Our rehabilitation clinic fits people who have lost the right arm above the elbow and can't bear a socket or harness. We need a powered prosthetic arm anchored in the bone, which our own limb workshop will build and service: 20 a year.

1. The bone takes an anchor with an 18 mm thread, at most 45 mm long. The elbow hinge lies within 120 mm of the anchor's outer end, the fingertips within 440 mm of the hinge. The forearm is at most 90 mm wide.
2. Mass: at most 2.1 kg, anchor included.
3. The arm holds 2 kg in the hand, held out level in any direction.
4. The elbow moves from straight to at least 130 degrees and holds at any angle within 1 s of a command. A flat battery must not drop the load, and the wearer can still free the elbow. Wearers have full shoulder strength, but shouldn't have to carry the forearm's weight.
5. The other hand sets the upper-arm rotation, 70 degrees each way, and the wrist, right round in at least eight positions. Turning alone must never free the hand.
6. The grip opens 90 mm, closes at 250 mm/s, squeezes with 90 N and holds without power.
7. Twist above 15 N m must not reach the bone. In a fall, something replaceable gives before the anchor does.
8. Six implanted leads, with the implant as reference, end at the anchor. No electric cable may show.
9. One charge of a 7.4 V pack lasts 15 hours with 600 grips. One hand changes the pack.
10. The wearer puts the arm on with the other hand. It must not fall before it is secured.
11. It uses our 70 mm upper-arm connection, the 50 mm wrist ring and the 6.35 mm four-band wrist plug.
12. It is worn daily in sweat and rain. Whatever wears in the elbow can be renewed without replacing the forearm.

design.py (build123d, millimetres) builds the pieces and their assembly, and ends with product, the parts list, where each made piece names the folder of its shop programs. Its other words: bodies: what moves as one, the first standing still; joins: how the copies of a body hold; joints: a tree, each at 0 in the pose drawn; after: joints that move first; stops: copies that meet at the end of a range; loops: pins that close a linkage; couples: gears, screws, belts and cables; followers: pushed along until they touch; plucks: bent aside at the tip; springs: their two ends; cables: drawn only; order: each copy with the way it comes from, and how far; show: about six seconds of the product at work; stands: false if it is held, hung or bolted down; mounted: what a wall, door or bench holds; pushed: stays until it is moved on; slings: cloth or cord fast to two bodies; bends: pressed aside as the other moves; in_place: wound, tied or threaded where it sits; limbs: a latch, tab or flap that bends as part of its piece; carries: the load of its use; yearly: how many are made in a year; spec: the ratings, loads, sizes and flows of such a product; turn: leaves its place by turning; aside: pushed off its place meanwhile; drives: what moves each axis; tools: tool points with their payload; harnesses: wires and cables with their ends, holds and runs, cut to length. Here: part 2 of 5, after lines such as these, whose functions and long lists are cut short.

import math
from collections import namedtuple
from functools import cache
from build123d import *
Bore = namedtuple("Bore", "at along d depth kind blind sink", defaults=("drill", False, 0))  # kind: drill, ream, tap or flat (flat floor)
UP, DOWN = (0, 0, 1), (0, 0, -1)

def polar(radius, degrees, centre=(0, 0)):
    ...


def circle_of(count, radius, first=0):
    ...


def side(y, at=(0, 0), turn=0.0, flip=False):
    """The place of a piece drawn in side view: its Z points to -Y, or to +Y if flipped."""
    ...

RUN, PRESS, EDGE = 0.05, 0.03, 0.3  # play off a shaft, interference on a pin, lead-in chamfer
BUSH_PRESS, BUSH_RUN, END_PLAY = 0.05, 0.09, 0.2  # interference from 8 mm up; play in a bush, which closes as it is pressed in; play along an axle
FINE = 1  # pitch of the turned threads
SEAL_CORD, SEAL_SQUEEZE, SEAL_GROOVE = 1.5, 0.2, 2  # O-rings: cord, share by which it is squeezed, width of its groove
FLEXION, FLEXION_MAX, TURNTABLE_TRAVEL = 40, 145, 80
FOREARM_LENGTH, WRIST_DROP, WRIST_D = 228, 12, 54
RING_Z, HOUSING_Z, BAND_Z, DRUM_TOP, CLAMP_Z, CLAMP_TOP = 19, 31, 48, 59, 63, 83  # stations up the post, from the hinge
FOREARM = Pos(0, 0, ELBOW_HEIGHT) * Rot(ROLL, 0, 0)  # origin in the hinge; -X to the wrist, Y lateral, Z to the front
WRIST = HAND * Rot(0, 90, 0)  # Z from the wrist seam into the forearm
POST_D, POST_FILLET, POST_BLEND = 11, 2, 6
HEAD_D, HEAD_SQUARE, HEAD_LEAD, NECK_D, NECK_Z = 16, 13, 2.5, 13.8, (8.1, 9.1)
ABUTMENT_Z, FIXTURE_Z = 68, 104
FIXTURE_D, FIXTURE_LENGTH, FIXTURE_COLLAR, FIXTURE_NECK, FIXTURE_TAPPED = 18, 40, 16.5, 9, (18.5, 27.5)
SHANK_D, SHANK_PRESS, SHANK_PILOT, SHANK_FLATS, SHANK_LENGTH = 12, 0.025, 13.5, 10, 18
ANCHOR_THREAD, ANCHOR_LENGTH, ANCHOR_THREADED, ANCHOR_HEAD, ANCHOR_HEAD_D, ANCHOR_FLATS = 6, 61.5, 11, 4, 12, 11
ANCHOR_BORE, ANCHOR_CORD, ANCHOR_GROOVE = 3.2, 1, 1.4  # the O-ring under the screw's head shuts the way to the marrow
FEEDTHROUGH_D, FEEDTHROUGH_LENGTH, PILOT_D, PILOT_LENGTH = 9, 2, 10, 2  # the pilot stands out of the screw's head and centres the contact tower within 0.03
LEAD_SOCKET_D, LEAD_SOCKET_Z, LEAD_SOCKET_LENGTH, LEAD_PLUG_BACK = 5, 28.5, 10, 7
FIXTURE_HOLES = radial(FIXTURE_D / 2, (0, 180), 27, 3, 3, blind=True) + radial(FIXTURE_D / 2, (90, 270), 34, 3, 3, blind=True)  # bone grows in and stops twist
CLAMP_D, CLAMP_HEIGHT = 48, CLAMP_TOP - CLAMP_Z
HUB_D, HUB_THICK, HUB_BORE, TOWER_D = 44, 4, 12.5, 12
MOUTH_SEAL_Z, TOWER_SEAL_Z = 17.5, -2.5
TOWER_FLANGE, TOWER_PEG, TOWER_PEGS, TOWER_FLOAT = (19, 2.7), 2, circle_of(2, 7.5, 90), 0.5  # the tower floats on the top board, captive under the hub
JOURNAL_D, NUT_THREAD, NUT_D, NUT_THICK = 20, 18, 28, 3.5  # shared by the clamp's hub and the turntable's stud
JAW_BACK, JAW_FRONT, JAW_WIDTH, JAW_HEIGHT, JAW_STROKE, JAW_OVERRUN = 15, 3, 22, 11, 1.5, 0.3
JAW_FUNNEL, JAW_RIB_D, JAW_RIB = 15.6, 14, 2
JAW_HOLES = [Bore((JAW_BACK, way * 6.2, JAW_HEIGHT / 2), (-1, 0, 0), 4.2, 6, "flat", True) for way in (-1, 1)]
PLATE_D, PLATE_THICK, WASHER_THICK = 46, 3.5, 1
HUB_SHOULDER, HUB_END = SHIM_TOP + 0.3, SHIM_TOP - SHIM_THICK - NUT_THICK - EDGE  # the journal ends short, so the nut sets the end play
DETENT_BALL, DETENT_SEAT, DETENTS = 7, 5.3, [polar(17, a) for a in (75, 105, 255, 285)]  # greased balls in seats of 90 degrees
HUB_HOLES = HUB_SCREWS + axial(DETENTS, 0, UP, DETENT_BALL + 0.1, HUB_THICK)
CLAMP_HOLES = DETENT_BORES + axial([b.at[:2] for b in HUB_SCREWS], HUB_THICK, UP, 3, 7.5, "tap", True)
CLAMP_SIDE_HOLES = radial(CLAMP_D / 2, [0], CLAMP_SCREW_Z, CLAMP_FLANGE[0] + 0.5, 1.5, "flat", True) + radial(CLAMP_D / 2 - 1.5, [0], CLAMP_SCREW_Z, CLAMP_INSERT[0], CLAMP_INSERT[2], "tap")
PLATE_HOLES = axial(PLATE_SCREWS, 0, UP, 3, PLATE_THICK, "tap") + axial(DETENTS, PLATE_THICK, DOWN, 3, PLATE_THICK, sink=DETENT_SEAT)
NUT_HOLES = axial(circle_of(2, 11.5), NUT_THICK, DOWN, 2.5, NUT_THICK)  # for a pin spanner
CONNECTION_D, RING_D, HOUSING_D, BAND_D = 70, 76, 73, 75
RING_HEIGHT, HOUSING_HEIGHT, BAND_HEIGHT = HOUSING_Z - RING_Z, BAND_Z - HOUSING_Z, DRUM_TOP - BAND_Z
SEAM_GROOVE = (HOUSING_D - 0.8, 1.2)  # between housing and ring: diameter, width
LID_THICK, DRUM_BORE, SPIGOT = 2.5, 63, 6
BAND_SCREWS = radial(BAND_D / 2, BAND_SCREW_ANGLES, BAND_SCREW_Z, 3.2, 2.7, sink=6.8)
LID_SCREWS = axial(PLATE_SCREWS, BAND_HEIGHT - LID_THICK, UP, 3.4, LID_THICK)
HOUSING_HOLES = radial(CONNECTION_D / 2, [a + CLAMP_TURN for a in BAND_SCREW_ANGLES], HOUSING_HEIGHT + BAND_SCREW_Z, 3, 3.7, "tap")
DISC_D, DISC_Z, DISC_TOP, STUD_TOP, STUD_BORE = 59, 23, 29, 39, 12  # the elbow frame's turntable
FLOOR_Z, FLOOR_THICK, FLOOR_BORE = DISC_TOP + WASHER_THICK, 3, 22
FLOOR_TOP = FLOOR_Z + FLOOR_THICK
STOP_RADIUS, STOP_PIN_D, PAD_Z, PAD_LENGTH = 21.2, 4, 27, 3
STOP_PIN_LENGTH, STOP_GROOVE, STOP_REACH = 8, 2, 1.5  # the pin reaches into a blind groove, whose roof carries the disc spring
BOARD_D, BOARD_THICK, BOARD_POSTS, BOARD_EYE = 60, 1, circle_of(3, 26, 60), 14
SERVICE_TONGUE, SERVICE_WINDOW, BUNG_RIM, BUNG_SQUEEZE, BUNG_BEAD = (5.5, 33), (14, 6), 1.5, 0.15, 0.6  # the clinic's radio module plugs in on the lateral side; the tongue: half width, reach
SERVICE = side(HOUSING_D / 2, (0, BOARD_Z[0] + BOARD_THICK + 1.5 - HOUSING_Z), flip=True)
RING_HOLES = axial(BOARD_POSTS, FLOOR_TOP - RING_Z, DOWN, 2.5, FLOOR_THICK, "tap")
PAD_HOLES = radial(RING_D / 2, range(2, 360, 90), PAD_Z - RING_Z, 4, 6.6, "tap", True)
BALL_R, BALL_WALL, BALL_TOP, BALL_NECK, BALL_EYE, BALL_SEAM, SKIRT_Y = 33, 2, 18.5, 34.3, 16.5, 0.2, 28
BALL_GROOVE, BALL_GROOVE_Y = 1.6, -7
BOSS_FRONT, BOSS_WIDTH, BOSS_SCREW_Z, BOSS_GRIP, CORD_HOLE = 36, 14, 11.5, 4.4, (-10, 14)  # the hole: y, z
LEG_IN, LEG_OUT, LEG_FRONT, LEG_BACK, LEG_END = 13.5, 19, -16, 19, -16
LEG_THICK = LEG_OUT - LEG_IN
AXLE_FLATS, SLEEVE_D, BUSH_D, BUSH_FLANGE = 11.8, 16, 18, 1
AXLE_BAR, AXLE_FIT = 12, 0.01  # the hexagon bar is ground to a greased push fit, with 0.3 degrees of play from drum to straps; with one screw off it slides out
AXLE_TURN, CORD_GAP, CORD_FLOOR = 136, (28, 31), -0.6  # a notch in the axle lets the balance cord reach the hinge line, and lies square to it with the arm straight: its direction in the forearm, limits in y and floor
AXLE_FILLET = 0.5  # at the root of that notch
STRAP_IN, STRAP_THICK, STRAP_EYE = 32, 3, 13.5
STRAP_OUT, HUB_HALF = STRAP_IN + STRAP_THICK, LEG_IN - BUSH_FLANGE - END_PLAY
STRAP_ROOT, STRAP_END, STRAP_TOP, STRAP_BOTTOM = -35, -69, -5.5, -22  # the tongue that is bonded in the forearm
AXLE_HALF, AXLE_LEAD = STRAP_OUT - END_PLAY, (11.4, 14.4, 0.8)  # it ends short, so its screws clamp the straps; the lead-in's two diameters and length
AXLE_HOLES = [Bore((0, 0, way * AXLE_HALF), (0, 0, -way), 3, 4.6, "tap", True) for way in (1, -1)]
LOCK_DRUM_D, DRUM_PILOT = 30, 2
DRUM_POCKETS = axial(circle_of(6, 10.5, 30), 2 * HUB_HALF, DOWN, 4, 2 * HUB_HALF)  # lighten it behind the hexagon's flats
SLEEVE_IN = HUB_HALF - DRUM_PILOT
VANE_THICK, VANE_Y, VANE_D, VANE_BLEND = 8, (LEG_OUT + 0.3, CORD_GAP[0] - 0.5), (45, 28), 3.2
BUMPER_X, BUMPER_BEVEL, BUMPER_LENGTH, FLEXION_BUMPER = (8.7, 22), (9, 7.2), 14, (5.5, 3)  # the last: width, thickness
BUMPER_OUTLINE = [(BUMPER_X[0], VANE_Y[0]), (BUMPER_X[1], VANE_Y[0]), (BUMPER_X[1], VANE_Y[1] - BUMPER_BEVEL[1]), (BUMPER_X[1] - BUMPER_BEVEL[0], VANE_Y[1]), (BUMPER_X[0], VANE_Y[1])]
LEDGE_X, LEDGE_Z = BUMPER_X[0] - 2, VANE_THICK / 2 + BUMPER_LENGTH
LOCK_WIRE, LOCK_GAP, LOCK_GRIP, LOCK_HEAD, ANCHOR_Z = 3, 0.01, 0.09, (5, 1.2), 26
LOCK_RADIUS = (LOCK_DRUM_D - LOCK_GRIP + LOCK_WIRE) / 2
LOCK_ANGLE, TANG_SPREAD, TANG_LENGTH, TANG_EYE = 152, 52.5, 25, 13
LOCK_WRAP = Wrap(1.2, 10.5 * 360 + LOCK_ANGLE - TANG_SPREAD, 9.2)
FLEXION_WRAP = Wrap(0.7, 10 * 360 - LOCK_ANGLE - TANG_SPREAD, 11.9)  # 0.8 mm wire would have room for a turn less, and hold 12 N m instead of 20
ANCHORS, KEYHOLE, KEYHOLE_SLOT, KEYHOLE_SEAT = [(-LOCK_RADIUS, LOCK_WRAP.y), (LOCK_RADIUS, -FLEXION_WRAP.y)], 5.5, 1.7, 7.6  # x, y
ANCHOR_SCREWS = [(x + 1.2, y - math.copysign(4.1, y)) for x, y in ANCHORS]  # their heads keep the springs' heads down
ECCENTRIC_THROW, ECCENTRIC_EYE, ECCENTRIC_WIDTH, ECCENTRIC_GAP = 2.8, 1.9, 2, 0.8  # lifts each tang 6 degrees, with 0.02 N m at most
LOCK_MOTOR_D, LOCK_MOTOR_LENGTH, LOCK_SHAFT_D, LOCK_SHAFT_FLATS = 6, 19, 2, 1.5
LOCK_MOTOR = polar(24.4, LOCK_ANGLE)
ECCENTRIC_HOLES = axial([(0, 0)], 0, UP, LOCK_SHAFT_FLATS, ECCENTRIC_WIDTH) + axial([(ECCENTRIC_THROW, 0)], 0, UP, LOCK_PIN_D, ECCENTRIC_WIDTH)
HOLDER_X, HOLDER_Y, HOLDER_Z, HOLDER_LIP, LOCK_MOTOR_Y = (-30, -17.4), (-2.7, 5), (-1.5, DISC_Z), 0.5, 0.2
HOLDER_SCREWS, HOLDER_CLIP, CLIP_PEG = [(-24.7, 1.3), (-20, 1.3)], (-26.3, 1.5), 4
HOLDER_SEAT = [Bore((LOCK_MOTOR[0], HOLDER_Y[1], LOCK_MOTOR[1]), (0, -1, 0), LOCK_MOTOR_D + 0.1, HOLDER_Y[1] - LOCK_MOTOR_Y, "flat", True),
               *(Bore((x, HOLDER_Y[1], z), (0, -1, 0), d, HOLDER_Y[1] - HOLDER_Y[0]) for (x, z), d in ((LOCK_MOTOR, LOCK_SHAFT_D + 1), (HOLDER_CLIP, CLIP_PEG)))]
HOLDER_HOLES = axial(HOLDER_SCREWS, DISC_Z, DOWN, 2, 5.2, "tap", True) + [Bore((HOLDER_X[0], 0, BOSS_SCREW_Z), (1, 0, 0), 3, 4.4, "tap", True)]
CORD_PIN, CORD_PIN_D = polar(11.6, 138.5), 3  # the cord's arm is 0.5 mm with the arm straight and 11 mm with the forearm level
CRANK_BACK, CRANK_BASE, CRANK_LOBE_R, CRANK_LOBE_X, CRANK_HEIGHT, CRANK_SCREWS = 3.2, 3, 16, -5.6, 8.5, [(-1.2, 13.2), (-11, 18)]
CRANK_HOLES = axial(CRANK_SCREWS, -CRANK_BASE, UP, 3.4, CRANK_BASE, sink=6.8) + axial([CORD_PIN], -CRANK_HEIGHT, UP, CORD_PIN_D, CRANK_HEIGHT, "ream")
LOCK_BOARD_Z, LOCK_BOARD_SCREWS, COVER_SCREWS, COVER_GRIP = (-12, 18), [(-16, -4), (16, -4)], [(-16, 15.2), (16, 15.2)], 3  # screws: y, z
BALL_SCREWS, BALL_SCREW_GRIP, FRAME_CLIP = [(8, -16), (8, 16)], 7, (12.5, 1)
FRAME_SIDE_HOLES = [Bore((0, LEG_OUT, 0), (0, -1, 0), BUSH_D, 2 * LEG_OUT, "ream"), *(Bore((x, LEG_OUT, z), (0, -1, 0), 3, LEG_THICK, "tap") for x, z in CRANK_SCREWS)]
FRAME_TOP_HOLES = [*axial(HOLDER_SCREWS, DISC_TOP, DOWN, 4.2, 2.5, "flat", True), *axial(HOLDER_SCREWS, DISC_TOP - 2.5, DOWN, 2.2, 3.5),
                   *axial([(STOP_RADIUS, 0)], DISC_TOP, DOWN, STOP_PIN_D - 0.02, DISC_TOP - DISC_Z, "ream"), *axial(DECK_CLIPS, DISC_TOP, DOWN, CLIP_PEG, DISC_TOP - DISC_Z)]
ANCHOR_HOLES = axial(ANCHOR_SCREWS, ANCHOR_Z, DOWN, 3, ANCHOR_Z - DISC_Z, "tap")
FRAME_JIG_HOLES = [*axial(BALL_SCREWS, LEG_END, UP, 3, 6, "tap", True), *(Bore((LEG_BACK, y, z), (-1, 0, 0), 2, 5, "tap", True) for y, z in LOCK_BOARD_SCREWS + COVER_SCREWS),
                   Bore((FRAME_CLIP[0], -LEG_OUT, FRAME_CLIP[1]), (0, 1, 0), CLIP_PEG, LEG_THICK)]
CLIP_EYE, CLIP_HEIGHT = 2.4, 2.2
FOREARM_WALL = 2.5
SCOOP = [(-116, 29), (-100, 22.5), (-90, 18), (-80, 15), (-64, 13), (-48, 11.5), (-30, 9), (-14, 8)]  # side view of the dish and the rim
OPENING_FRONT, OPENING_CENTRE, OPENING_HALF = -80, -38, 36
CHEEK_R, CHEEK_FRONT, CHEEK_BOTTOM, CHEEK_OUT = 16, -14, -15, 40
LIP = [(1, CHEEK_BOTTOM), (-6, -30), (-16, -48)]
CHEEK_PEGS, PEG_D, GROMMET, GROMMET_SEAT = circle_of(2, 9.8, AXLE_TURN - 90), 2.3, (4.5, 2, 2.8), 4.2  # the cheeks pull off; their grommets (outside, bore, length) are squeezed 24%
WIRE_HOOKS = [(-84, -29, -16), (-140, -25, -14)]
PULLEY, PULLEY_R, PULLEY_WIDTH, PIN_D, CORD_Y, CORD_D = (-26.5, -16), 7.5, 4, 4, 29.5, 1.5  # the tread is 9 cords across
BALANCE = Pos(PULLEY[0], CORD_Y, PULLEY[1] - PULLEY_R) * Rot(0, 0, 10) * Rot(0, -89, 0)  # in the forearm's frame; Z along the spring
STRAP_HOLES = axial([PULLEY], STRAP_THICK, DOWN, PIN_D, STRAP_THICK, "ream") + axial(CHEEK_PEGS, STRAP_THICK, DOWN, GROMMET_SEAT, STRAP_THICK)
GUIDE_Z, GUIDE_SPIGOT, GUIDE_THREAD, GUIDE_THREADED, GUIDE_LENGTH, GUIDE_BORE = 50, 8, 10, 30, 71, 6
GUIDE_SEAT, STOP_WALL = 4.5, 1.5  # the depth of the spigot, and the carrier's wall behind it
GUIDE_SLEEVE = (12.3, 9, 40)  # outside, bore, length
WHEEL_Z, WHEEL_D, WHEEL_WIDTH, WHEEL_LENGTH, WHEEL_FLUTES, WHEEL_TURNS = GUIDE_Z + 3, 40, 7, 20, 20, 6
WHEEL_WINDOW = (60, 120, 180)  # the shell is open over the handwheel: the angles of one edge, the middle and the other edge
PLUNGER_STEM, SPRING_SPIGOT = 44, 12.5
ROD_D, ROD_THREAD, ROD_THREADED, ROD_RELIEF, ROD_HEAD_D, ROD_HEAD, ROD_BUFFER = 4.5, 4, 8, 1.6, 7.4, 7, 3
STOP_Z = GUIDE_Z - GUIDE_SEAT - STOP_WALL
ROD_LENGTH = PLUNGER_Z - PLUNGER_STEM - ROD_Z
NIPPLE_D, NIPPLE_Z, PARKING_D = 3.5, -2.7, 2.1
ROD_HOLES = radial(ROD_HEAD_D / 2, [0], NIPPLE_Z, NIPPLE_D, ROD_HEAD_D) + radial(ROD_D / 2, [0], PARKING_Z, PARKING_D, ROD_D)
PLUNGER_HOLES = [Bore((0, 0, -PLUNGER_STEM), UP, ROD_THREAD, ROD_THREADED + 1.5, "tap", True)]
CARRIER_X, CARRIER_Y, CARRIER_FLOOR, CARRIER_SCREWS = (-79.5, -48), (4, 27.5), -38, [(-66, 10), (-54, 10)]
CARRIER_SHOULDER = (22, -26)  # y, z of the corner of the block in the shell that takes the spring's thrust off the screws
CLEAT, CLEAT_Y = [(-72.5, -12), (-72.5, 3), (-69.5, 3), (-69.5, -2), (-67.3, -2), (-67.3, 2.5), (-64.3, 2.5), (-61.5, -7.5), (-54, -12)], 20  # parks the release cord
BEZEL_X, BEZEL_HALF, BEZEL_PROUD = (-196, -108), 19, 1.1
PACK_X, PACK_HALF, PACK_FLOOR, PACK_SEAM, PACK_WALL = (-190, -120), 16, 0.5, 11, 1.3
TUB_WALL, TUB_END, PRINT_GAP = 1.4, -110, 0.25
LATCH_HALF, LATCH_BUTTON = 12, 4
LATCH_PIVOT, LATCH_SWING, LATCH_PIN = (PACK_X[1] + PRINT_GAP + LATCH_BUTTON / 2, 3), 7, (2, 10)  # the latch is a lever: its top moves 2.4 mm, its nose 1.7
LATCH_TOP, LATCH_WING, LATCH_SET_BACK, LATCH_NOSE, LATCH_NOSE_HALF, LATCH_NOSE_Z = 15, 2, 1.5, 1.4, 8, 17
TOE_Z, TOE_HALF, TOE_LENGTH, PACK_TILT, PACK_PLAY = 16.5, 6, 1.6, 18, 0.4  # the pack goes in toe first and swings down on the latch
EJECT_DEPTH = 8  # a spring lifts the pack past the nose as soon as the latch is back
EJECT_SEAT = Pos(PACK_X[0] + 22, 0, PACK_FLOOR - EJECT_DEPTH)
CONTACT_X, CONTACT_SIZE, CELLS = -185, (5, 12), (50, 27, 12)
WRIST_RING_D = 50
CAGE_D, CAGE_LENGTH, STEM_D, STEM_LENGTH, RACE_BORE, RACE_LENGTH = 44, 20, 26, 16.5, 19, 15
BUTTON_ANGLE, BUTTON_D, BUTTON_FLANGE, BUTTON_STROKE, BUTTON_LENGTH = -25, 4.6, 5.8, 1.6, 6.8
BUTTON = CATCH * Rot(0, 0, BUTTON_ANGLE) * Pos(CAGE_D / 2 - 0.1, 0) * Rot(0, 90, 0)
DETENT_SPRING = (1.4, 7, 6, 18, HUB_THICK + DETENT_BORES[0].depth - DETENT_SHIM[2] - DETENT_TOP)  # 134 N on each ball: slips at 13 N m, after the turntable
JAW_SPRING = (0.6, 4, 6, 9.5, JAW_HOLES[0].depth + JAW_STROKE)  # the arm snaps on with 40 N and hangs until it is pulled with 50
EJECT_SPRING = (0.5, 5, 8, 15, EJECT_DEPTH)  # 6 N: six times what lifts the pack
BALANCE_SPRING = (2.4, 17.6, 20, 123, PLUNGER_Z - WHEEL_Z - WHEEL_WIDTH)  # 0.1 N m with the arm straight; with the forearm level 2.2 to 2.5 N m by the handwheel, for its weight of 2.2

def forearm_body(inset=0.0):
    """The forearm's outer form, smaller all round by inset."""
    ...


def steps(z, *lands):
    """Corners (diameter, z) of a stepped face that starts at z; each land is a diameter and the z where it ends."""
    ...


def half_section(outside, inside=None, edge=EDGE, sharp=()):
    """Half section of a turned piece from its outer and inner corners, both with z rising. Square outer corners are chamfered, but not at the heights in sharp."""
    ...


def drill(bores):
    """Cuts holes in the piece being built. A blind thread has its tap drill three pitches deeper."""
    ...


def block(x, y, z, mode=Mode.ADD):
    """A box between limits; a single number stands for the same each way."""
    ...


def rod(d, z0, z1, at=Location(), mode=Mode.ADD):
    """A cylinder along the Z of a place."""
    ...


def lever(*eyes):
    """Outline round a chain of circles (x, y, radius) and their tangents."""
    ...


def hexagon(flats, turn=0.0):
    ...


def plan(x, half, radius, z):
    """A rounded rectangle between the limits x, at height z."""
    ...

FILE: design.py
def flatted(d, flats):
    """A circle with two flats."""
    with BuildSketch() as outline:
        Circle(d / 2)
        Rectangle(d, flats, mode=Mode.INTERSECT)
    return outline.sketch


def turned(*corners, **more):
    """A piece that is only turned."""
    with BuildPart() as piece:
        revolve(half_section(*corners, **more), Axis.Z)
    return piece.part


def tube(outside, bore, length, edge=EDGE):
    return turned(steps(0, (outside, length)), steps(0, (bore, length)), edge=edge)


def seal_groove(bore, shaft, z, end):
    """Lands of a bore with a groove at height z, for an O-ring on a shaft."""
    return (bore, z - SEAL_GROOVE / 2), (shaft + 2 * SEAL_CORD * (1 - SEAL_SQUEEZE), z + SEAL_GROOVE / 2), (bore, end)


def coil(wire, outside, coils, free, fitted):
    """The room that a compression spring takes."""
    return tube(outside, outside - 2 * wire, fitted, edge=0)


# ---- Bone anchor
def fixture_blank(stock=0.0):
    inside = steps(0, (SHANK_D - stock, SHANK_PILOT), (SHANK_FLATS, FIXTURE_TAPPED[0]), (ANCHOR_THREAD, FIXTURE_TAPPED[1]), (LEAD_SOCKET_D, FIXTURE_LENGTH))
    return turned(steps(0, (FIXTURE_COLLAR, FIXTURE_NECK), (FIXTURE_D, FIXTURE_LENGTH)), inside, sharp=(FIXTURE_NECK, SHANK_PILOT, *FIXTURE_TAPPED))


def make_fixture():
    with BuildPart() as fixture:
        add(fixture_blank())
        extrude(hexagon(SHANK_FLATS + RUN), SHANK_LENGTH, mode=Mode.SUBTRACT)
        drill(FIXTURE_HOLES)
    return fixture.part


def abutment_blank(stock=0.0):
    top, shoulder, flank = CLAMP_TOP - ABUTMENT_Z, FIXTURE_Z - ABUTMENT_Z, (HEAD_D - NECK_D) / 2
    head = [(HEAD_SQUARE - 0.2, 0), (HEAD_D, HEAD_LEAD), (HEAD_D, NECK_Z[0] - flank), (NECK_D, NECK_Z[0]), (NECK_D, NECK_Z[1])]
    end = shoulder + SHANK_LENGTH - EDGE
    rest = steps(NECK_Z[1] + flank, (HEAD_D, top + POST_FILLET), (FIXTURE_COLLAR, shoulder), (SHANK_D + SHANK_PRESS + stock, shoulder + SHANK_PILOT - 1))
    rest += steps(shoulder + SHANK_PILOT - EDGE, (SHANK_D - 0.7, end))
    bore = steps(0, (ANCHOR_THREAD + 2 * ANCHOR_CORD * (1 - SEAL_SQUEEZE), ANCHOR_GROOVE), (ANCHOR_THREAD + 0.1, end - 8.5), (ANCHOR_THREAD + 0.4, end))
    with BuildPart() as blank:
        revolve(half_section(head + rest, bore, sharp=(ANCHOR_GROOVE,)), Axis.Z)
        with BuildSketch(Plane.XZ) as waist:
            with Locations((POST_D / 2, top)):
                Rectangle(POST_D, shoulder - top - 0.5, align=Align.MIN)
            fillet(waist.vertices().group_by(Axis.X)[0].sort_by(Axis.Y)[0], POST_FILLET)
            fillet(waist.vertices().group_by(Axis.X)[0].sort_by(Axis.Y)[-1], POST_BLEND)
        revolve(axis=Axis.Z, mode=Mode.SUBTRACT)
    return blank.part


def make_abutment():
    """The head's cone pushes the jaw back, and the jaw's rib drops into its neck."""
    with BuildPart() as abutment:
        add(abutment_blank())
        with BuildSketch():
            Circle(HEAD_D)
            Rectangle(HEAD_SQUARE, HEAD_SQUARE, rotation=45, mode=Mode.SUBTRACT)
        extrude(amount=NECK_Z[1], mode=Mode.SUBTRACT)
        with BuildSketch(Plane.XY.offset(FIXTURE_Z - ABUTMENT_Z + SHANK_PILOT - EDGE)):
            Circle(SHANK_D)
            add(hexagon(SHANK_FLATS), mode=Mode.SUBTRACT)
        extrude(amount=SHANK_LENGTH, mode=Mode.SUBTRACT)
    return abutment.part


def make_abutment_screw():
    """Hollow, for the electrode leads."""
    floor = FEEDTHROUGH_LENGTH - ANCHOR_HEAD
    with BuildPart() as screw:
        revolve(half_section(steps(-ANCHOR_HEAD, (ANCHOR_HEAD_D, 0), (ANCHOR_THREAD, ANCHOR_LENGTH)),
                             steps(-ANCHOR_HEAD, (FEEDTHROUGH_D, floor), (4.4, 37.5)) + [(ANCHOR_BORE, 37.7), (ANCHOR_BORE, ANCHOR_LENGTH)], edge=0.2, sharp=(floor,)), Axis.Z)
        extrude(hexagon(ANCHOR_FLATS), ANCHOR_LENGTH, both=True, mode=Mode.INTERSECT)
    return screw.part


# ---- Clamp
def clamp_body_blank():
    mouth = seal_groove(HEAD_D + 0.1, HEAD_D, MOUTH_SEAL_Z, CLAMP_HEIGHT)
    return turned(steps(0, (CLAMP_D, CLAMP_HEIGHT)), steps(0, (HUB_D, HUB_THICK), *mouth), edge=0.5, sharp=[HUB_THICK, *(z for _, z in mouth[:2])])


def make_clamp_body():
    """Each jaw has a pocket of its own; the lands between them keep the jaws out of the head's way."""
    with BuildPart() as body:
        add(clamp_body_blank())
        for limits in ((-JAW_BACK, 0.1 - JAW_FRONT), (JAW_FRONT - JAW_OVERRUN, JAW_BACK + JAW_STROKE)):
            extrude(plan(limits, JAW_WIDTH / 2, 2.2, HUB_THICK), JAW_HEIGHT + 0.1, mode=Mode.SUBTRACT)
        drill(CLAMP_HOLES + CLAMP_SIDE_HOLES)
    return body.part


def vee_jaw(rib):
    """A vee under a funnel; a rib of this height bridges the vee's corner at the top."""
    with BuildPart() as jaw:
        extrude(plan((JAW_FRONT, JAW_BACK), (JAW_WIDTH - 0.1) / 2, 2.5, 0), JAW_HEIGHT)
        with BuildSketch():
            Rectangle(HEAD_SQUARE, HEAD_SQUARE, rotation=45)
            SlotOverall(1.5 * HEAD_SQUARE, 4.4)
        extrude(amount=JAW_HEIGHT - rib, mode=Mode.SUBTRACT)
        with BuildSketch():
            Rectangle(HEAD_SQUARE, HEAD_SQUARE, rotation=45)
            Circle(JAW_RIB_D / 2, mode=Mode.INTERSECT)
        extrude(amount=JAW_HEIGHT, mode=Mode.SUBTRACT)
        drill([Bore((0, 0, JAW_HEIGHT), DOWN, JAW_FRONT, JAW_HEIGHT, sink=JAW_FUNNEL)])
    return jaw.part


def make_back_jaw():
    return vee_jaw(0)


def make_jaw():
    """Sprung shut, it carries the arm until the screw is tightened; then its rib can't leave the neck."""
    with BuildPart() as jaw:
        add(vee_jaw(JAW_RIB))
        drill(JAW_HOLES)
    return jaw.part


def make_jaw_spring():
    return coil(*JAW_SPRING)


def make_clamp_hub():
    shoulder, end, bore = HUB_SHOULDER, HUB_END, seal_groove(HUB_BORE, TOWER_D, TOWER_SEAL_Z, HUB_THICK)
    with BuildPart() as hub:
        revolve(half_section(steps(end, (NUT_THREAD, shoulder - 1.1), (NUT_THREAD - 1.4, shoulder), (JOURNAL_D - RUN, 0), (HUB_D - RUN, HUB_THICK)), steps(end, *bore), sharp=[z for _, z in bore[:2]]), Axis.Z)
        drill(HUB_HOLES)
    return hub.part


def make_thrust_washer():
    with BuildPart() as washer:
        with BuildSketch():
            Circle(PLATE_D / 2 - 0.5)
            Circle(JOURNAL_D / 2 + 0.3, mode=Mode.SUBTRACT)
            with Locations(*DETENTS):
                Circle(DETENT_BALL / 2 + 0.2, mode=Mode.SUBTRACT)
        extrude(amount=WASHER_THICK)
    return washer.part


def make_detent_plate():
    with BuildPart() as plate:
        add(tube(PLATE_D - RUN, JOURNAL_D, PLATE_THICK))
        drill(PLATE_HOLES)
    return plate.part


def make_ring_nut():
    """Set with a pin spanner and kept by thread locker."""
    with BuildPart() as nut:
        add(tube(NUT_D, NUT_THREAD, NUT_THICK, edge=0.2))
        drill(NUT_HOLES)
    return nut.part


def make_detent_spring():
    return coil(*DETENT_SPRING)


# ---- Controller drum and turntable
def make_band():
    recess = CLAMP_Z - WASHER_THICK - PLATE_THICK - BAND_Z
    with BuildPart() as band:
        revolve(half_section(steps(0, (BAND_D, BAND_HEIGHT)), steps(0, (CONNECTION_D, BAND_HEIGHT - LID_THICK), (NUT_D + 1, recess), (PLATE_D, BAND_HEIGHT)), edge=0.5), Axis.Z)
        drill(BAND_SCREWS + LID_SCREWS)
    return band.part


def make_housing():
    """Screws on the connection ring, with thread locker. Both threads are timed, so the window stops at the service socket."""
    top = HOUSING_HEIGHT + BAND_HEIGHT - LID_THICK
    with BuildPart() as housing:
        revolve(half_section(steps(0, SEAM_GROOVE, (HOUSING_D, HOUSING_HEIGHT), (CONNECTION_D - RUN, top)),
                             steps(0, (CONNECTION_D, SPIGOT + 2), (CONNECTION_D - FINE, HOUSING_HEIGHT - 2), (DRUM_BORE, top))), Axis.Z)
        with BuildSketch(Plane(SERVICE)):
            SlotOverall(*SERVICE_WINDOW)
        extrude(amount=-4, mode=Mode.SUBTRACT)
        drill(HOUSING_HOLES)
    return housing.part


def make_service_bung():
    """Shuts the window against sweat. Its rim lies on the housing and its bead snaps behind the wall; Z points outward."""
    axis, bore = Pos(0, 10, -HOUSING_D / 2) * Rot(90, 0, 0), CONNECTION_D - FINE
    with BuildPart() as bung:
        for margin, outside, inside in ((BUNG_RIM, HOUSING_D + 2.4, HOUSING_D), (BUNG_SQUEEZE, HOUSING_D, bore - 0.1), (BUNG_BEAD, bore - 0.1, bore - 1.6)):
            with BuildSketch():
                SlotOverall(*(size + 2 * margin for size in SERVICE_WINDOW))
            add(extrude(amount=5, both=True, mode=Mode.PRIVATE) & axis * tube(outside, inside, 20, edge=0))
    return bung.part


def make_connection_ring():
    top = RING_HEIGHT + SPIGOT
    with BuildPart() as ring:
        revolve(half_section([(CONNECTION_D, 0)] + steps(RING_HEIGHT - 2, (RING_D, RING_HEIGHT), (CONNECTION_D - 1.4, RING_HEIGHT + 1.6), (CONNECTION_D, top)),
                             steps(0, (DISC_D + 1, FLOOR_Z - RING_Z), (FLOOR_BORE, FLOOR_TOP - RING_Z), (CONNECTION_D - 5, top)), edge=0.5), Axis.Z)
        with BuildSketch(Plane.XY.offset(FLOOR_Z - RING_Z)):
            SlotArc(Edge.make_three_point_arc(*(polar(STOP_RADIUS, way * TURNTABLE_TRAVEL) for way in (-1, 0, 1))), STOP_PIN_D + 0.2)
        extrude(amount=STOP_GROOVE, mode=Mode.SUBTRACT)
        drill(RING_HOLES + PAD_HOLES)
    return ring.part


def make_friction_ring():
    return tube(DISC_D + 0.4, 48, WASHER_THICK, edge=0)


def make_friction_pad():
    return turned(steps(0, (3.2, PAD_LENGTH)))


def make_turntable_bush():
    return turned(steps(-FLOOR_THICK, (FLOOR_BORE - RUN, 0), (37, BUSH_FLANGE)), steps(-FLOOR_THICK, (JOURNAL_D, BUSH_FLANGE)), edge=0.2)


def round_board():
    with BuildPart() as board:
        with BuildSketch():
            Circle(BOARD_D / 2)
            with Locations(*BOARD_POSTS):
                Circle(2.7 / 2, mode=Mode.SUBTRACT)
        extrude(amount=BOARD_THICK)
    return board.part


def make_control_board():
    """A tongue carries the service socket out to the housing's window."""
    half, reach = SERVICE_TONGUE
    with BuildPart() as board:
        add(round_board())
        block(half, (BOARD_D / 2 - 2, reach), (0, BOARD_THICK))
        fillet(board.edges().filter_by(Axis.Z).filter_by_position(Axis.Y, BOARD_D / 2 - 2, reach), 1)
        Hole(BOARD_EYE / 2)
    return board.part


def make_amplifier_board():
    return round_board()


def make_stimulator_board():
    with BuildPart() as board:
        add(round_board())
        with Locations(*TOWER_PEGS):
            Hole(TOWER_PEG / 2 + TOWER_FLOAT)
    return board.part


# ---- Elbow
def elbow_frame_blank():
    shoulder = FLOOR_TOP + BUSH_FLANGE - 0.2
    return turned(steps(LEG_END, (DISC_D, DISC_TOP), (JOURNAL_D - RUN, shoulder), (NUT_THREAD - 1.4, shoulder + 1.1), (NUT_THREAD, STUD_TOP)), steps(LEG_END, (STUD_BORE, STUD_TOP)))


def make_elbow_frame():
    with BuildPart() as frame:
        with BuildSketch(Plane.XZ) as leg:
            Polygon((LEG_FRONT, LEG_END), (LEG_BACK, LEG_END), (LEG_BACK, DISC_Z), (LEG_FRONT, DISC_Z), align=None)
            fillet(leg.vertices().group_by(Axis.Y)[0], 8)
        extrude(amount=LEG_OUT, both=True)
        block(DISC_D, LEG_IN, DISC_D, Mode.SUBTRACT)
        block(DISC_D, DISC_D, (DISC_Z, STUD_TOP))
        block((LEDGE_X, LEG_BACK), (LEG_OUT, DISC_D), (LEDGE_Z, DISC_Z))  # the extension bumper's seat
        add(elbow_frame_blank(), mode=Mode.INTERSECT)
        for (x, y), screw in zip(ANCHORS, ANCHOR_SCREWS):  # keyholes: each spring's head comes up through the eye and slides forward on its seat
            with BuildSketch(Plane.XY.offset(DISC_Z)):
                add(lever((x - LOCK_WIRE / 2, y, KEYHOLE_SLOT / 2), (x + KEYHOLE, y, KEYHOLE_SLOT / 2)))
                with Locations((x + KEYHOLE, y)):
                    Circle(KEYHOLE / 2)
            extrude(amount=DISC_TOP - DISC_Z, dir=UP, mode=Mode.SUBTRACT)
            extrude(Pos(0, 0, ANCHOR_Z) * lever((*screw, 3.1), (x, y, KEYHOLE_SEAT / 2), (x + KEYHOLE, y, KEYHOLE / 2 + EDGE)), DISC_TOP - ANCHOR_Z, dir=UP, mode=Mode.SUBTRACT)
        drill(FRAME_SIDE_HOLES + FRAME_TOP_HOLES + ANCHOR_HOLES + FRAME_JIG_HOLES)
    return frame.part


def make_elbow_bush():
    return turned(steps(-BUSH_FLANGE, (BUSH_D + 1.6, 0), (BUSH_D + BUSH_PRESS, LEG_THICK - 0.2)), steps(-BUSH_FLANGE, (SLEEVE_D, LEG_THICK - 0.2)))


def make_elbow_axle():
    with BuildPart() as axle:
        extrude(hexagon(AXLE_FLATS - AXLE_FIT), AXLE_HALF, both=True)
        small, big, lead = AXLE_LEAD
        revolve(half_section([(small, -AXLE_HALF), (big, lead - AXLE_HALF), (big, AXLE_HALF - lead), (small, AXLE_HALF)]), Axis.Z, mode=Mode.INTERSECT)
        block((CORD_FLOOR, AXLE_FLATS), AXLE_FLATS, (-CORD_GAP[1], -CORD_GAP[0]), Mode.SUBTRACT)
        fillet(axle.edges().filter_by(Axis.Y), AXLE_FILLET)
        drill(AXLE_HOLES)
    return axle.part


def sleeve_blank():
    return tube(SLEEVE_D - BUSH_RUN, AXLE_FLATS, STRAP_IN - SLEEVE_IN)


def make_medial_sleeve():
    """Shut in between drum and strap. A short hexagon mandrel keeps sleeves and drum in line until the axle pushes it out."""
    with BuildPart() as sleeve:
        add(sleeve_blank())
        extrude(hexagon(AXLE_FLATS), STRAP_IN, mode=Mode.SUBTRACT)
    return sleeve.part


def lateral_sleeve_blank():
    journal, length, (low, high) = SLEEVE_D - BUSH_RUN, STRAP_IN - SLEEVE_IN, (y - SLEEVE_IN for y in VANE_Y)
    return turned(steps(0, (journal, low), (VANE_D[0], low + 1)) + [(VANE_D[1], high)] + steps(high, (SLEEVE_D - EDGE, length)), steps(0, (AXLE_FLATS, length)))


def vane_outline():
    with BuildSketch() as outline:
        Circle((SLEEVE_D - BUSH_RUN) / 2)
        Rectangle(VANE_D[0], VANE_THICK, align=(Align.MIN, Align.CENTER))
        fillet(outline.vertices().group_by(Axis.X)[-2], VANE_BLEND)
    return outline.sketch.rotate(Axis.Z, AXLE_TURN + 90)


def make_lateral_sleeve():
    """Carries the stop vane. Half of its end is cut away for the balance cord."""
    with BuildPart() as sleeve:
        add(lateral_sleeve_blank())
        extrude(vane_outline(), STRAP_IN, dir=UP, mode=Mode.INTERSECT)
        extrude(hexagon(AXLE_FLATS), STRAP_IN, mode=Mode.SUBTRACT)
        block((CORD_FLOOR, SLEEVE_D), SLEEVE_D, (CORD_GAP[0] - SLEEVE_IN, STRAP_IN), Mode.SUBTRACT)
    return sleeve.part


def lock_drum_blank(stock=0.0):
    length = 2 * HUB_HALF
    return turned(steps(0, (LOCK_DRUM_D + stock, length)), steps(0, (SLEEVE_D, DRUM_PILOT), (AXLE_FLATS, length - DRUM_PILOT), (SLEEVE_D, length)), sharp=(DRUM_PILOT, length - DRUM_PILOT))


def make_lock_drum():
    with BuildPart() as drum:
        add(lock_drum_blank())
        extrude(hexagon(AXLE_FLATS), 2 * HUB_HALF, mode=Mode.SUBTRACT)
        drill(DRUM_POCKETS)
    return drum.part


def make_extension_bumper():
    """Stands beside the lateral leg, under the frame's ledge."""
    with BuildPart() as bumper:
        with BuildSketch():
            Polygon(*BUMPER_OUTLINE, align=None)
        extrude(amount=BUMPER_LENGTH)
    return bumper.part


def make_flexion_bumper():
    with BuildPart() as bumper:
        block((0, FLEXION_BUMPER[0]), VANE_Y, (0, FLEXION_BUMPER[1]))
    return bumper.part


def tang(wrap, reach=0.0):
    """A place on a wrap spring's tang, with Y along it."""
    return Rot(0, 0, 180 + wrap.degrees) * Pos(LOCK_RADIUS, reach, (wrap.thick + LOCK_GAP) * wrap.degrees / 360)


def tang_eye(wrap):
    """Takes one strand of the release cord."""
    return [Bore(tuple((tang(wrap, TANG_EYE) * Pos(0, 0, wrap.thick / 2)).position), DOWN, 1.2, wrap.thick)]


def wrap_spring(wrap):
    height, wide = tang(wrap).position.Z, LOCK_WIRE - 0.02
    with BuildPart() as spring:
        with BuildSketch(Plane.XZ), Locations((LOCK_RADIUS, height / 2)):
            Rectangle(LOCK_WIRE, height + wrap.thick)
        revolve(axis=Axis.Z)
        for place, length in ((Pos(-LOCK_RADIUS, 0), ANCHOR_Z), (tang(wrap), TANG_LENGTH)):
            with Locations(place):
                Box(wide, length, wrap.thick - 0.02, align=(Align.CENTER, Align.MIN, Align.CENTER))
        drill(tang_eye(wrap))
    return spring.part


def make_lock_spring():
    """A load that straightens the arm winds it tighter: its 0.09 N m of grip hold 80 N m on an oiled drum, at a friction of 0.1."""
    return wrap_spring(LOCK_WRAP)


def make_flexion_spring():
    """Holds 20 N m the other way, against the balance and a push from below."""
    return wrap_spring(FLEXION_WRAP)


def make_spring_head():
    """Butt-welded on a wrap spring's leg and dressed flush before the two are hardened, so it is as strong as the wire."""
    return turned(steps(0, LOCK_HEAD), edge=0)


def make_lock_eccentric():
    """Slips on the motor's flats, with its pin already in."""
    with BuildPart() as eccentric:
        extrude(lever((0, 0, ECCENTRIC_EYE - 0.2), (ECCENTRIC_THROW, 0, ECCENTRIC_EYE)), ECCENTRIC_WIDTH, dir=UP)
        extrude(flatted(LOCK_SHAFT_D + RUN, LOCK_SHAFT_FLATS + RUN), ECCENTRIC_WIDTH, mode=Mode.SUBTRACT)
        drill(ECCENTRIC_HOLES)
    return eccentric.part


def make_motor_holder():
    """The motor stands on a lip; the eccentric lies on the straight wall of its pocket at both ends of its half turn."""
    with BuildPart() as holder:
        with BuildSketch(Plane.XZ.offset(-HOLDER_Y[1])):
            (front, back), (low, high) = HOLDER_X, HOLDER_Z
            Polygon((front, low), (back - 5, low), (back, 7), (back, high), (front + 3, high), (front + 3, BALL_TOP), (front, BALL_TOP - 4), align=None)
        extrude(amount=HOLDER_Y[1] - HOLDER_Y[0])
        with BuildSketch(Plane(side(LOCK_MOTOR_Y - HOLDER_LIP, LOCK_MOTOR, LOCK_ANGLE + 180))) as pocket:
            reach = ECCENTRIC_THROW + ECCENTRIC_EYE + EDGE
            add(lever((0, 0, reach), (reach, 0, reach)))
            with Locations((0, -ECCENTRIC_EYE)):
                Rectangle(6 * reach, reach, align=(Align.CENTER, Align.MAX), mode=Mode.SUBTRACT)
            fillet(pocket.vertices().sort_by(Axis.X)[0], 1.6)
        extrude(amount=2 * ECCENTRIC_WIDTH, dir=(0, -1, 0), mode=Mode.SUBTRACT)
        drill(HOLDER_SEAT + HOLDER_HOLES)
    return holder.part


def make_lock_board():
    """X across the elbow, Y up the post."""
    with BuildPart() as board:
        with BuildSketch():
            with Locations((0, sum(LOCK_BOARD_Z) / 2)):
                RectangleRounded(2 * LEG_OUT, LOCK_BOARD_Z[1] - LOCK_BOARD_Z[0], 3)
            with Locations(*LOCK_BOARD_SCREWS, *COVER_SCREWS):
                Circle(2.2 / 2, mode=Mode.SUBTRACT)
        extrude(amount=BOARD_THICK)
    return board.part


@cache
def ball_body(inset=0.0):
    """The elbow ball and its neck, which flares to the connection ring; with inset, the room inside."""
    r = BALL_R - inset
    with BuildPart() as ball:
        with BuildSketch(Plane.XZ):
            with BuildLine():
                top = (r, BALL_TOP + 1) if inset else (BALL_NECK, BALL_TOP)
                ThreePointArc((0, -r), polar(r, -45), (r, 0))
                if inset:
                    Line((r, 0), top)
                else:
                    TangentArc((r, 0), top, tangent=(0, 1))
                Polyline(top, (0, top[1]), (0, -r))
            make_face()
        revolve(axis=Axis.Z)
    return ball.part

def collar_half(keep):
    """The ball's upper shell is parted across the hinge, so that it comes off under the drum."""
    with BuildPart() as collar:
        add(ball_body())
        with BuildSketch(Plane.XZ) as boss:
            Polygon((-BALL_R + 1.5, 1.5), (-BALL_R + 1.5, BALL_TOP), (-BOSS_FRONT, BALL_TOP), (-BOSS_FRONT, BOSS_SCREW_Z), (-BALL_R - 0.5, 1.5), align=None)
            fillet(boss.vertices().group_by(Axis.X)[0], 2.5)
        extrude(amount=BOSS_WIDTH / 2, both=True)
        add(ball_body(BALL_WALL), mode=Mode.SUBTRACT)
        split(bisect_by=Plane.XY.offset(BALL_SEAM))
        rod(2 * BALL_EYE, -CHEEK_OUT, CHEEK_OUT, side(0), Mode.SUBTRACT)
        block((keep * BALL_SEAM, keep * 2 * BALL_R), 2 * BALL_R, BALL_R, Mode.INTERSECT)
    return collar.part


def make_front_collar():
    with BuildPart() as collar:
        add(collar_half(-1))
        front = Pos(0, 0, BOSS_SCREW_Z) * Rot(0, -90, 0)
        rod(8, -HOLDER_X[0], BALL_R - 1, front)
        rod(3.4, 0, BOSS_FRONT, front, Mode.SUBTRACT)
        rod(6.4, BOSS_GRIP - HOLDER_X[0], BOSS_FRONT + 1, front, Mode.SUBTRACT)
        rod(4, 0, BOSS_FRONT, Pos(0, *CORD_HOLE) * Rot(0, -90, 0), Mode.SUBTRACT)
        block((-BALL_R, -10), (CORD_GAP[0] + 0.3, CHEEK_OUT), (0, 10.5), Mode.SUBTRACT)  # the balance cord passes here
    return collar.part


def make_rear_collar():
    """Covers the lock board, and stands on its two upper corners."""
    with BuildPart() as collar:
        posts = [Pos(LEG_BACK + BOARD_THICK, y, z) * Rot(0, 90, 0) for y, z in COVER_SCREWS]
        for post in posts:
            rod(6.4, 0, BALL_R, post)
        rod(2 * BALL_R - BALL_WALL, 0, BALL_TOP, mode=Mode.INTERSECT)
        add(collar_half(1))
        for post in posts:
            rod(2.4, 0, BALL_R, post, Mode.SUBTRACT)
            rod(4.2, COVER_GRIP, BALL_R, post, Mode.SUBTRACT)
    return collar.part


def make_ball_cap():
    with BuildPart() as cap:
        add(ball_body())
        add(ball_body(BALL_WALL), mode=Mode.SUBTRACT)
        for x, y in BALL_SCREWS:
            rod(9, -BALL_R, LEG_END, Pos(x, y))
        add(ball_body(), mode=Mode.INTERSECT)
        split(bisect_by=Plane.XY.offset(BALL_SEAM), keep=Keep.BOTTOM)
        with Locations((0, 0, -BALL_SEAM)):  # the seam; the rim inside it carries the collars
            add(tube(2 * BALL_NECK, 2 * BALL_R - BALL_WALL, 1, edge=0), mode=Mode.SUBTRACT)
        rod(2 * BALL_EYE, -BALL_R, BALL_R, side(0), Mode.SUBTRACT)
        for x, y in BALL_SCREWS:
            rod(3.4, -BALL_R, LEG_END, Pos(x, y), Mode.SUBTRACT)
            rod(6.2, -BALL_R, LEG_END - BALL_SCREW_GRIP, Pos(x, y), Mode.SUBTRACT)
        rod(VANE_D[0] + 1, -1.6, 0.3, side(LEG_OUT), Mode.SUBTRACT)
        rod(LOCK_DRUM_D + 2 * LOCK_WIRE + 1, 0.5 - LEG_IN, LEG_IN - 0.5, side(0), Mode.SUBTRACT)
        inner = BALL_R - BALL_WALL
        for angle in (25, 155, 225, 315):  # tabs that back the collars' edges
            with BuildSketch(Plane.XZ.rotated((0, 0, angle))):
                Polygon((inner - 1.8, -4), (inner + 0.5, -6), (inner + 0.5, -0.5), (inner - 0.4, -0.5), (inner - 0.4, 2.5), (inner - 1.8, 2.5), align=None)
            extrude(amount=3, both=True)
        rim = math.sqrt(BALL_R**2 - BALL_GROOVE_Y**2)
        add(tube(2 * BALL_R, 2 * rim - BALL_WALL, BALL_GROOVE, edge=0).moved(side(BALL_GROOVE_Y + BALL_GROOVE / 2)), mode=Mode.SUBTRACT)
    return cap.part


def make_cable_clip():
    with BuildPart() as clip:
        block(2, 2.6, (0, 2 * CLIP_HEIGHT))
        fillet(clip.edges().filter_by(Axis.X).group_by(Axis.Z)[-1], 1.5)
        rod(CLIP_PEG - PRINT_GAP, -STRAP_THICK + 0.2, 0)
        rod(CLIP_EYE, -3, 3, Pos(0, 0, CLIP_HEIGHT) * Rot(0, 90, 0), Mode.SUBTRACT)
        block(3, 0.4, (CLIP_HEIGHT, 5), Mode.SUBTRACT)
    return clip.part


# ---- Forearm
def scoop_cut(drop=0.0):
    """Side view of all that lies above the dish and the rim."""
    line = [(x, z - drop) for x, z in SCOOP]
    with BuildSketch(Plane.XZ) as outline:
        with BuildLine():
            Spline(*line)
            Polyline(line[-1], (30, line[-1][1]), (30, 50), (line[0][0], 50), line[0])
        make_face()
    return outline.sketch


def strap_outline():
    with BuildSketch() as outline:
        with BuildLine():
            ThreePointArc(polar(STRAP_EYE, -64), (STRAP_EYE, 0), (-STRAP_EYE, 0))
            FilletPolyline((-STRAP_EYE, 0), (-STRAP_EYE, STRAP_TOP), (STRAP_END, STRAP_TOP), (STRAP_END, STRAP_BOTTOM), (CHEEK_FRONT, STRAP_BOTTOM), polar(STRAP_EYE, -64), radius=4)
        make_face()
    return outline.sketch


def make_forearm_shell():
    with BuildPart() as room:
        add(forearm_body(FOREARM_WALL))
        extrude(scoop_cut(FOREARM_WALL), 50, both=True, mode=Mode.SUBTRACT)
        for way in (1, -1):  # pads that take the straps
            block((STRAP_END - 2, STRAP_ROOT), (way * (STRAP_IN - 2), way * 45), (STRAP_BOTTOM - 2.5, STRAP_TOP + 2.5), Mode.SUBTRACT)
        for y, z in ((-CARRIER_Y[0], CARRIER_FLOOR), (CARRIER_Y[1] + 0.5, STRAP_BOTTOM - 1)):  # the balance's seat, tied to the lateral strap's pad
            block((CARRIER_X[0] + 4, STRAP_ROOT - 3), (y, 45), (-55, z), Mode.SUBTRACT)
        block((CARRIER_X[1], STRAP_ROOT - 3), (CARRIER_SHOULDER[0], 45), (-55, CARRIER_SHOULDER[1]), Mode.SUBTRACT)
        for x, y, z in WIRE_HOOKS:
            block((x - 2, x + 2), (-45, y + 3), (z - 3, z + 3), Mode.SUBTRACT)
    with BuildPart() as shell:
        add(forearm_body())
        extrude(scoop_cut(), 50, both=True, mode=Mode.SUBTRACT)
        add(room.part, mode=Mode.SUBTRACT)
        with BuildSketch(Plane.XZ):  # both ends in side view: the wrist seam, the notch for the cheeks and the lip behind the ball
            with BuildLine():
                ThreePointArc(*LIP)
                Polyline(LIP[-1], (1 - FOREARM_LENGTH, -70), (1 - FOREARM_LENGTH, 50), (CHEEK_FRONT, 50), (CHEEK_FRONT, CHEEK_BOTTOM), LIP[0])
            make_face()
        extrude(amount=50, both=True, mode=Mode.INTERSECT)
        with BuildSketch(Plane.XY.offset(1)), Locations((OPENING_CENTRE, 0)):
            Ellipse(OPENING_CENTRE - OPENING_FRONT, OPENING_HALF)
            Rectangle(40, 2 * OPENING_HALF, align=(Align.MIN, Align.CENTER))
        extrude(amount=30, mode=Mode.SUBTRACT)
        bent = Rot(0, 90 - FLEXION_MAX, 0)  # room for the drum at full flexion
        add(turned([(CONNECTION_D + 0.8, RING_Z - 0.5), (RING_D + 1, HOUSING_Z - 2), (RING_D + 1, DRUM_TOP + 1)], edge=0).moved(bent), mode=Mode.SUBTRACT)
        for way in (1, -1):
            block((STRAP_END - 0.3, STRAP_ROOT + 1), (way * (STRAP_IN - 0.15), way * (STRAP_OUT + 0.15)), (STRAP_BOTTOM - 0.15, STRAP_TOP + 0.15), Mode.SUBTRACT)
            extrude(side(way * (STRAP_IN + STRAP_THICK / 2), (0, -0.2)) * strap_outline(), STRAP_THICK / 2 + 0.15, both=True, mode=Mode.SUBTRACT)
            block((STRAP_END - 0.3, STRAP_ROOT + 1), (way * (STRAP_IN - 3), way * STRAP_IN), (STRAP_BOTTOM - 0.15, STRAP_TOP + 0.15), Mode.SUBTRACT)
        rod(WRIST_RING_D + 0.3, 0, CAGE_LENGTH + 4.5, Pos(-FOREARM_LENGTH, 0, -WRIST_DROP) * Rot(0, 90, 0), Mode.SUBTRACT)
        rod(BUTTON_D + 2 * PRINT_GAP, 0, BUTTON_LENGTH, FOREARM.inverse() * WRIST * BUTTON, Mode.SUBTRACT)
        reach = 2 * PRINT_GAP + TUB_WALL
        block((PACK_X[0] - reach, TUB_END + PRINT_GAP), PACK_HALF + reach, (-2, 40), Mode.SUBTRACT)
        rod(ROD_HEAD_D + 1.2, PULLEY_R, STOP_Z, BALANCE, Mode.SUBTRACT)
        with BuildSketch(Plane(BALANCE).offset(WHEEL_Z - 1)):  # the handwheel's room and window
            Circle((WHEEL_D + 1.5) / 2)
            Polygon((0, 0), *(polar(WHEEL_D, a) for a in WHEEL_WINDOW), align=None)
        extrude(amount=WHEEL_WIDTH + WHEEL_TURNS * FINE + 2, mode=Mode.SUBTRACT)
        for x, y in CARRIER_SCREWS:
            rod(3.4, -55, CARRIER_FLOOR, Pos(x, y), Mode.SUBTRACT)
            rod(6.4, -55, CARRIER_FLOOR - 4, Pos(x, y), Mode.SUBTRACT)
        for x, y, z in WIRE_HOOKS:
            rod(CLIP_EYE, -3, 3, Pos(x, y, z) * Rot(0, 90, 0), Mode.SUBTRACT)
            block((x - 3, x + 3), (y - 0.4, y + 0.4), (z, z + 4), Mode.SUBTRACT)
    return shell.part


def make_strap():
    with BuildPart() as strap:
        extrude(strap_outline(), STRAP_THICK)
        extrude(hexagon(AXLE_FLATS, AXLE_TURN), STRAP_THICK, mode=Mode.SUBTRACT)
        drill(STRAP_HOLES)
    return strap.part


def make_medial_cheek():
    """Z runs outward from the strap's face. The skirt reaches into the ball's seat."""
    high, skirt = CHEEK_OUT - STRAP_OUT, SKIRT_Y - STRAP_OUT
    front, bottom = CHEEK_FRONT + 0.5, CHEEK_BOTTOM + 0.5
    with BuildPart() as cheek:
        with BuildSketch(Plane.XY.offset(skirt)):
            with BuildLine():
                ThreePointArc((CHEEK_R + bottom, bottom), polar(-bottom, -45, (CHEEK_R + bottom, 0)), (CHEEK_R, 0))
                top = (front, math.sqrt(CHEEK_R**2 - front**2))
                ThreePointArc((CHEEK_R, 0), (0, CHEEK_R), top)
                Polyline(top, (front, bottom), (CHEEK_R + bottom, bottom))
            make_face()
        extrude(amount=high - skirt)
        fillet(cheek.edges().group_by(Axis.Z)[-1].filter_by(GeomType.CIRCLE), 3.5)
        with Locations(Pos(0, -2, high - 80) * Rot(0, 90, 0)):  # crowned like the forearm beside it
            Sphere(80, mode=Mode.INTERSECT)
        rod(2 * CHEEK_R - 2.4, skirt, 0, mode=Mode.SUBTRACT)
        with BuildSketch():
            Polygon((0, 0), polar(40, 140), polar(40, 220), polar(40, 330), align=None)
        extrude(amount=skirt, mode=Mode.SUBTRACT)
        rod(16, 0, 1.3, mode=Mode.SUBTRACT)
        rod(6.5, 0, 3, mode=Mode.SUBTRACT)
        for peg in CHEEK_PEGS:
            rod(PEG_D, 0.3 - STRAP_THICK, 0, Pos(*peg))
    return cheek.part


def make_lateral_cheek():
    return mirror(make_medial_cheek(), Plane.XY)


def make_cheek_grommet():
    return tube(*GROMMET, edge=0)


# ---- Balance
def make_balance_crank():
    """Its base lies on the frame's lateral leg and butts under the turntable. The lobe toward -Z holds the cord pin and backs the flexion bumper."""
    with BuildSketch() as base:
        Polygon((LEG_FRONT, -CRANK_LOBE_R), (0, 0), (CRANK_BACK, 0), (CRANK_BACK, DISC_Z), (LEG_FRONT, DISC_Z), align=None)
        with Locations(Rot(0, 0, -FLEXION_MAX) * Pos(0, -VANE_THICK / 2 - FLEXION_BUMPER[1])):
            Rectangle(DISC_D, DISC_D, align=Align.MIN, mode=Mode.SUBTRACT)
        Circle(SLEEVE_D / 2 + EDGE, mode=Mode.SUBTRACT)
    with BuildPart() as crank:
        extrude(base.sketch, CRANK_HEIGHT, dir=DOWN)
        rod(2 * CRANK_LOBE_R, -CRANK_HEIGHT, 0, mode=Mode.INTERSECT)
        block((CRANK_LOBE_X, DISC_D), DISC_D, CRANK_HEIGHT, Mode.SUBTRACT)
        extrude(base.sketch, CRANK_BASE, dir=DOWN)
        drill(CRANK_HOLES)
    return crank.part


def make_cord_pin():
    """The cord's eye turns on it, under the head."""
    return turned(steps(-CRANK_HEIGHT, (CORD_PIN_D + PRESS, 3), (5.5, 4)), edge=0.2)


def make_pulley():
    """The groove flares, because the cord leaves it aslant."""
    rim, flange = 2 * PULLEY_R + 2, (PULLEY_WIDTH - 2) / 2
    half = [(rim, 0), (rim, flange / 2), (2 * PULLEY_R, flange), (2 * PULLEY_R - CORD_D, flange)]
    return turned(half + [(d, PULLEY_WIDTH - z) for d, z in half[::-1]], steps(0, (5, PULLEY_WIDTH)), edge=0.2)


def shoulder_pin(journal, shank):
    """The shank, below z = 0, is pressed in up to the shoulder; a head keeps the running piece on."""
    return turned(steps(-shank, (PIN_D + PRESS, 0), (5 - RUN, journal), (7, journal + 1)))


def make_pulley_pin():
    return shoulder_pin(STRAP_IN - CORD_Y + PULLEY_WIDTH / 2 + 0.1, STRAP_THICK)


def make_balance_carrier():
    with BuildPart() as carrier:
        with BuildSketch(Plane.YZ.offset(CARRIER_X[0])):
            Polygon((CARRIER_Y[0], CARRIER_FLOOR), (CARRIER_Y[1] - 7, CARRIER_FLOOR), (CARRIER_Y[1], CARRIER_FLOOR + 7), (CARRIER_Y[1], -12), (CLEAT_Y - 5, -12), (CARRIER_Y[0], -27), align=None)
        extrude(amount=CARRIER_X[1] - CARRIER_X[0])
        with BuildSketch(Plane.XZ.offset(-CLEAT_Y)) as cleat:
            Polygon(*CLEAT[::-1], align=None)
            fillet(cleat.vertices().filter_by_position(Axis.Y, -10, 10), 1)
        extrude(amount=2, both=True)
        rod(2 * WHEEL_D, GUIDE_Z + 2, GUIDE_Z + 20, BALANCE, Mode.SUBTRACT)
        rod(15, GUIDE_Z, GUIDE_Z + 3, BALANCE, Mode.SUBTRACT)
        rod(GUIDE_SPIGOT, GUIDE_Z - GUIDE_SEAT, GUIDE_Z, BALANCE, Mode.SUBTRACT)
        rod(ROD_D + 0.7, 0, GUIDE_Z, BALANCE, Mode.SUBTRACT)
        extrude(BALANCE * lever((0, 0, 5), (0, 10, 5)), STOP_Z, dir=Plane(BALANCE).z_dir, mode=Mode.SUBTRACT)  # the way of the pull rod's head
        rod(3.6, 0, 30, BALANCE * Pos(0, 0, STOP_Z - 2) * Rot(0, 0, -45) * Rot(0, 90, 0), Mode.SUBTRACT)  # the parking pin's way in from the scoop
        for x, y in CARRIER_SCREWS:
            rod(4, CARRIER_FLOOR, CARRIER_FLOOR + 8, Pos(x, y), Mode.SUBTRACT)
    return carrier.part


def make_spring_guide():
    return turned(steps(-GUIDE_SEAT, (GUIDE_SPIGOT - 0.2, 0), (14, 2), (GUIDE_THREAD - 1.4, 4), (GUIDE_THREAD, GUIDE_THREADED), (GUIDE_SLEEVE[1] - 0.3, GUIDE_LENGTH)),
                  steps(-GUIDE_SEAT, (GUIDE_BORE + 0.2, 30), (GUIDE_BORE, GUIDE_LENGTH)), edge=0.2, sharp=(4,))


def make_guide_sleeve():
    """Keeps the spring from buckling."""
    return tube(*GUIDE_SLEEVE, edge=0.5)


def make_handwheel():
    with BuildPart() as wheel:
        revolve(half_section(steps(0, (WHEEL_D, WHEEL_WIDTH), (SPRING_SPIGOT, WHEEL_LENGTH)), steps(0, (GUIDE_THREAD, WHEEL_LENGTH))), Axis.Z)
        for flute in circle_of(WHEEL_FLUTES, WHEEL_D / 2 + 0.5, 9):
            rod(4.4, 0, WHEEL_WIDTH, Pos(*flute), Mode.SUBTRACT)
    return wheel.part


def plunger_blank():
    return turned(steps(-PLUNGER_STEM, (GUIDE_BORE - 0.1, -4), (SPRING_SPIGOT, 0), (BALANCE_SPRING[1], 2.5)))


def make_plunger():
    """A bench press holds it down on the spring while the pull rod is screwed in, with thread locker."""
    with BuildPart() as plunger:
        add(plunger_blank())
        drill(PLUNGER_HOLES)
    return plunger.part


def make_pull_rod():
    """The cord's swaged nipple drops into the head's cross hole, and the cord into its slit."""
    with BuildPart() as pull_rod:
        lands = (ROD_HEAD_D, 0), (ROD_D, ROD_LENGTH), (ROD_THREAD - 1, ROD_LENGTH + ROD_RELIEF), (ROD_THREAD, ROD_LENGTH + ROD_THREADED)
        revolve(half_section(steps(-ROD_HEAD, *lands), sharp=[z for _, z in lands[:3]]), Axis.Z)
        drill(ROD_HOLES)
        block((-CORD_D / 2, ROD_HEAD_D), CORD_D / 2 + 0.1, (-ROD_HEAD, NIPPLE_Z), Mode.SUBTRACT)
    return pull_rod.part


def make_rod_buffer():
    return tube(ROD_HEAD_D, ROD_D - 0.3, ROD_BUFFER, edge=0)


def make_balance_spring():
    return coil(*BALANCE_SPRING)


# ---- Battery
def make_battery_frame():
    near, far, half = PACK_X[0] - PRINT_GAP, PACK_X[1] + PRINT_GAP, PACK_HALF + PRINT_GAP
    with BuildPart() as frame:
        extrude(plan(BEZEL_X, BEZEL_HALF, 2, 0), 30)
        add(forearm_body(-0.1), mode=Mode.SUBTRACT)
        extrude(plan((near - TUB_WALL, TUB_END), half + TUB_WALL, 1.5, PACK_FLOOR - TUB_WALL), 30)
        add(forearm_body(-BEZEL_PROUD), mode=Mode.INTERSECT)
        extrude(plan((near, far), half, 1, PACK_FLOOR), 30, mode=Mode.SUBTRACT)
        block((far - LATCH_NOSE - PRINT_GAP, TUB_END - TUB_WALL), LATCH_HALF + PRINT_GAP, (-5, LATCH_TOP + 1), Mode.SUBTRACT)  # the latch comes in from below
        block((far + LATCH_SET_BACK, TUB_END - TUB_WALL), LATCH_HALF + LATCH_WING + PRINT_GAP, (-5, LATCH_TOP + 1), Mode.SUBTRACT)
        block((PACK_X[1], LATCH_PIVOT[0] + 1), LATCH_HALF + PRINT_GAP, (LATCH_TOP, 30), Mode.SUBTRACT)
        with Locations(side(0, LATCH_PIVOT, -LATCH_SWING)):
            Box(LATCH_BUTTON, 30, 2 * (LATCH_HALF + PRINT_GAP), align=(Align.CENTER, Align.MIN, Align.CENTER), mode=Mode.SUBTRACT)
        rod(LATCH_PIN[0] + 0.2, -BEZEL_HALF, BEZEL_HALF, side(0, LATCH_PIVOT), Mode.SUBTRACT)
        block((near - TUB_WALL - 0.3, PACK_X[0]), TOE_HALF + 0.5, (TOE_Z - 3, TOE_Z + PACK_PLAY), Mode.SUBTRACT)
        with BuildSketch(Plane.XY.offset(PACK_FLOOR)), Locations((CONTACT_X, 0)):
            Rectangle(CONTACT_SIZE[0] + 0.2, CONTACT_SIZE[1] + 0.2)
        extrude(amount=-TUB_WALL, mode=Mode.SUBTRACT)
        wire, outside = EJECT_SPRING[:2]
        rod(outside + 0.5 + 2 * TUB_WALL, -TUB_WALL, EJECT_DEPTH, EJECT_SEAT)
        rod(outside + 0.5, 0, EJECT_DEPTH, EJECT_SEAT, Mode.SUBTRACT)
        rod(outside - 2 * wire, 0, 1.5, EJECT_SEAT)  # the spring's end coil grips this peg
    return frame.part
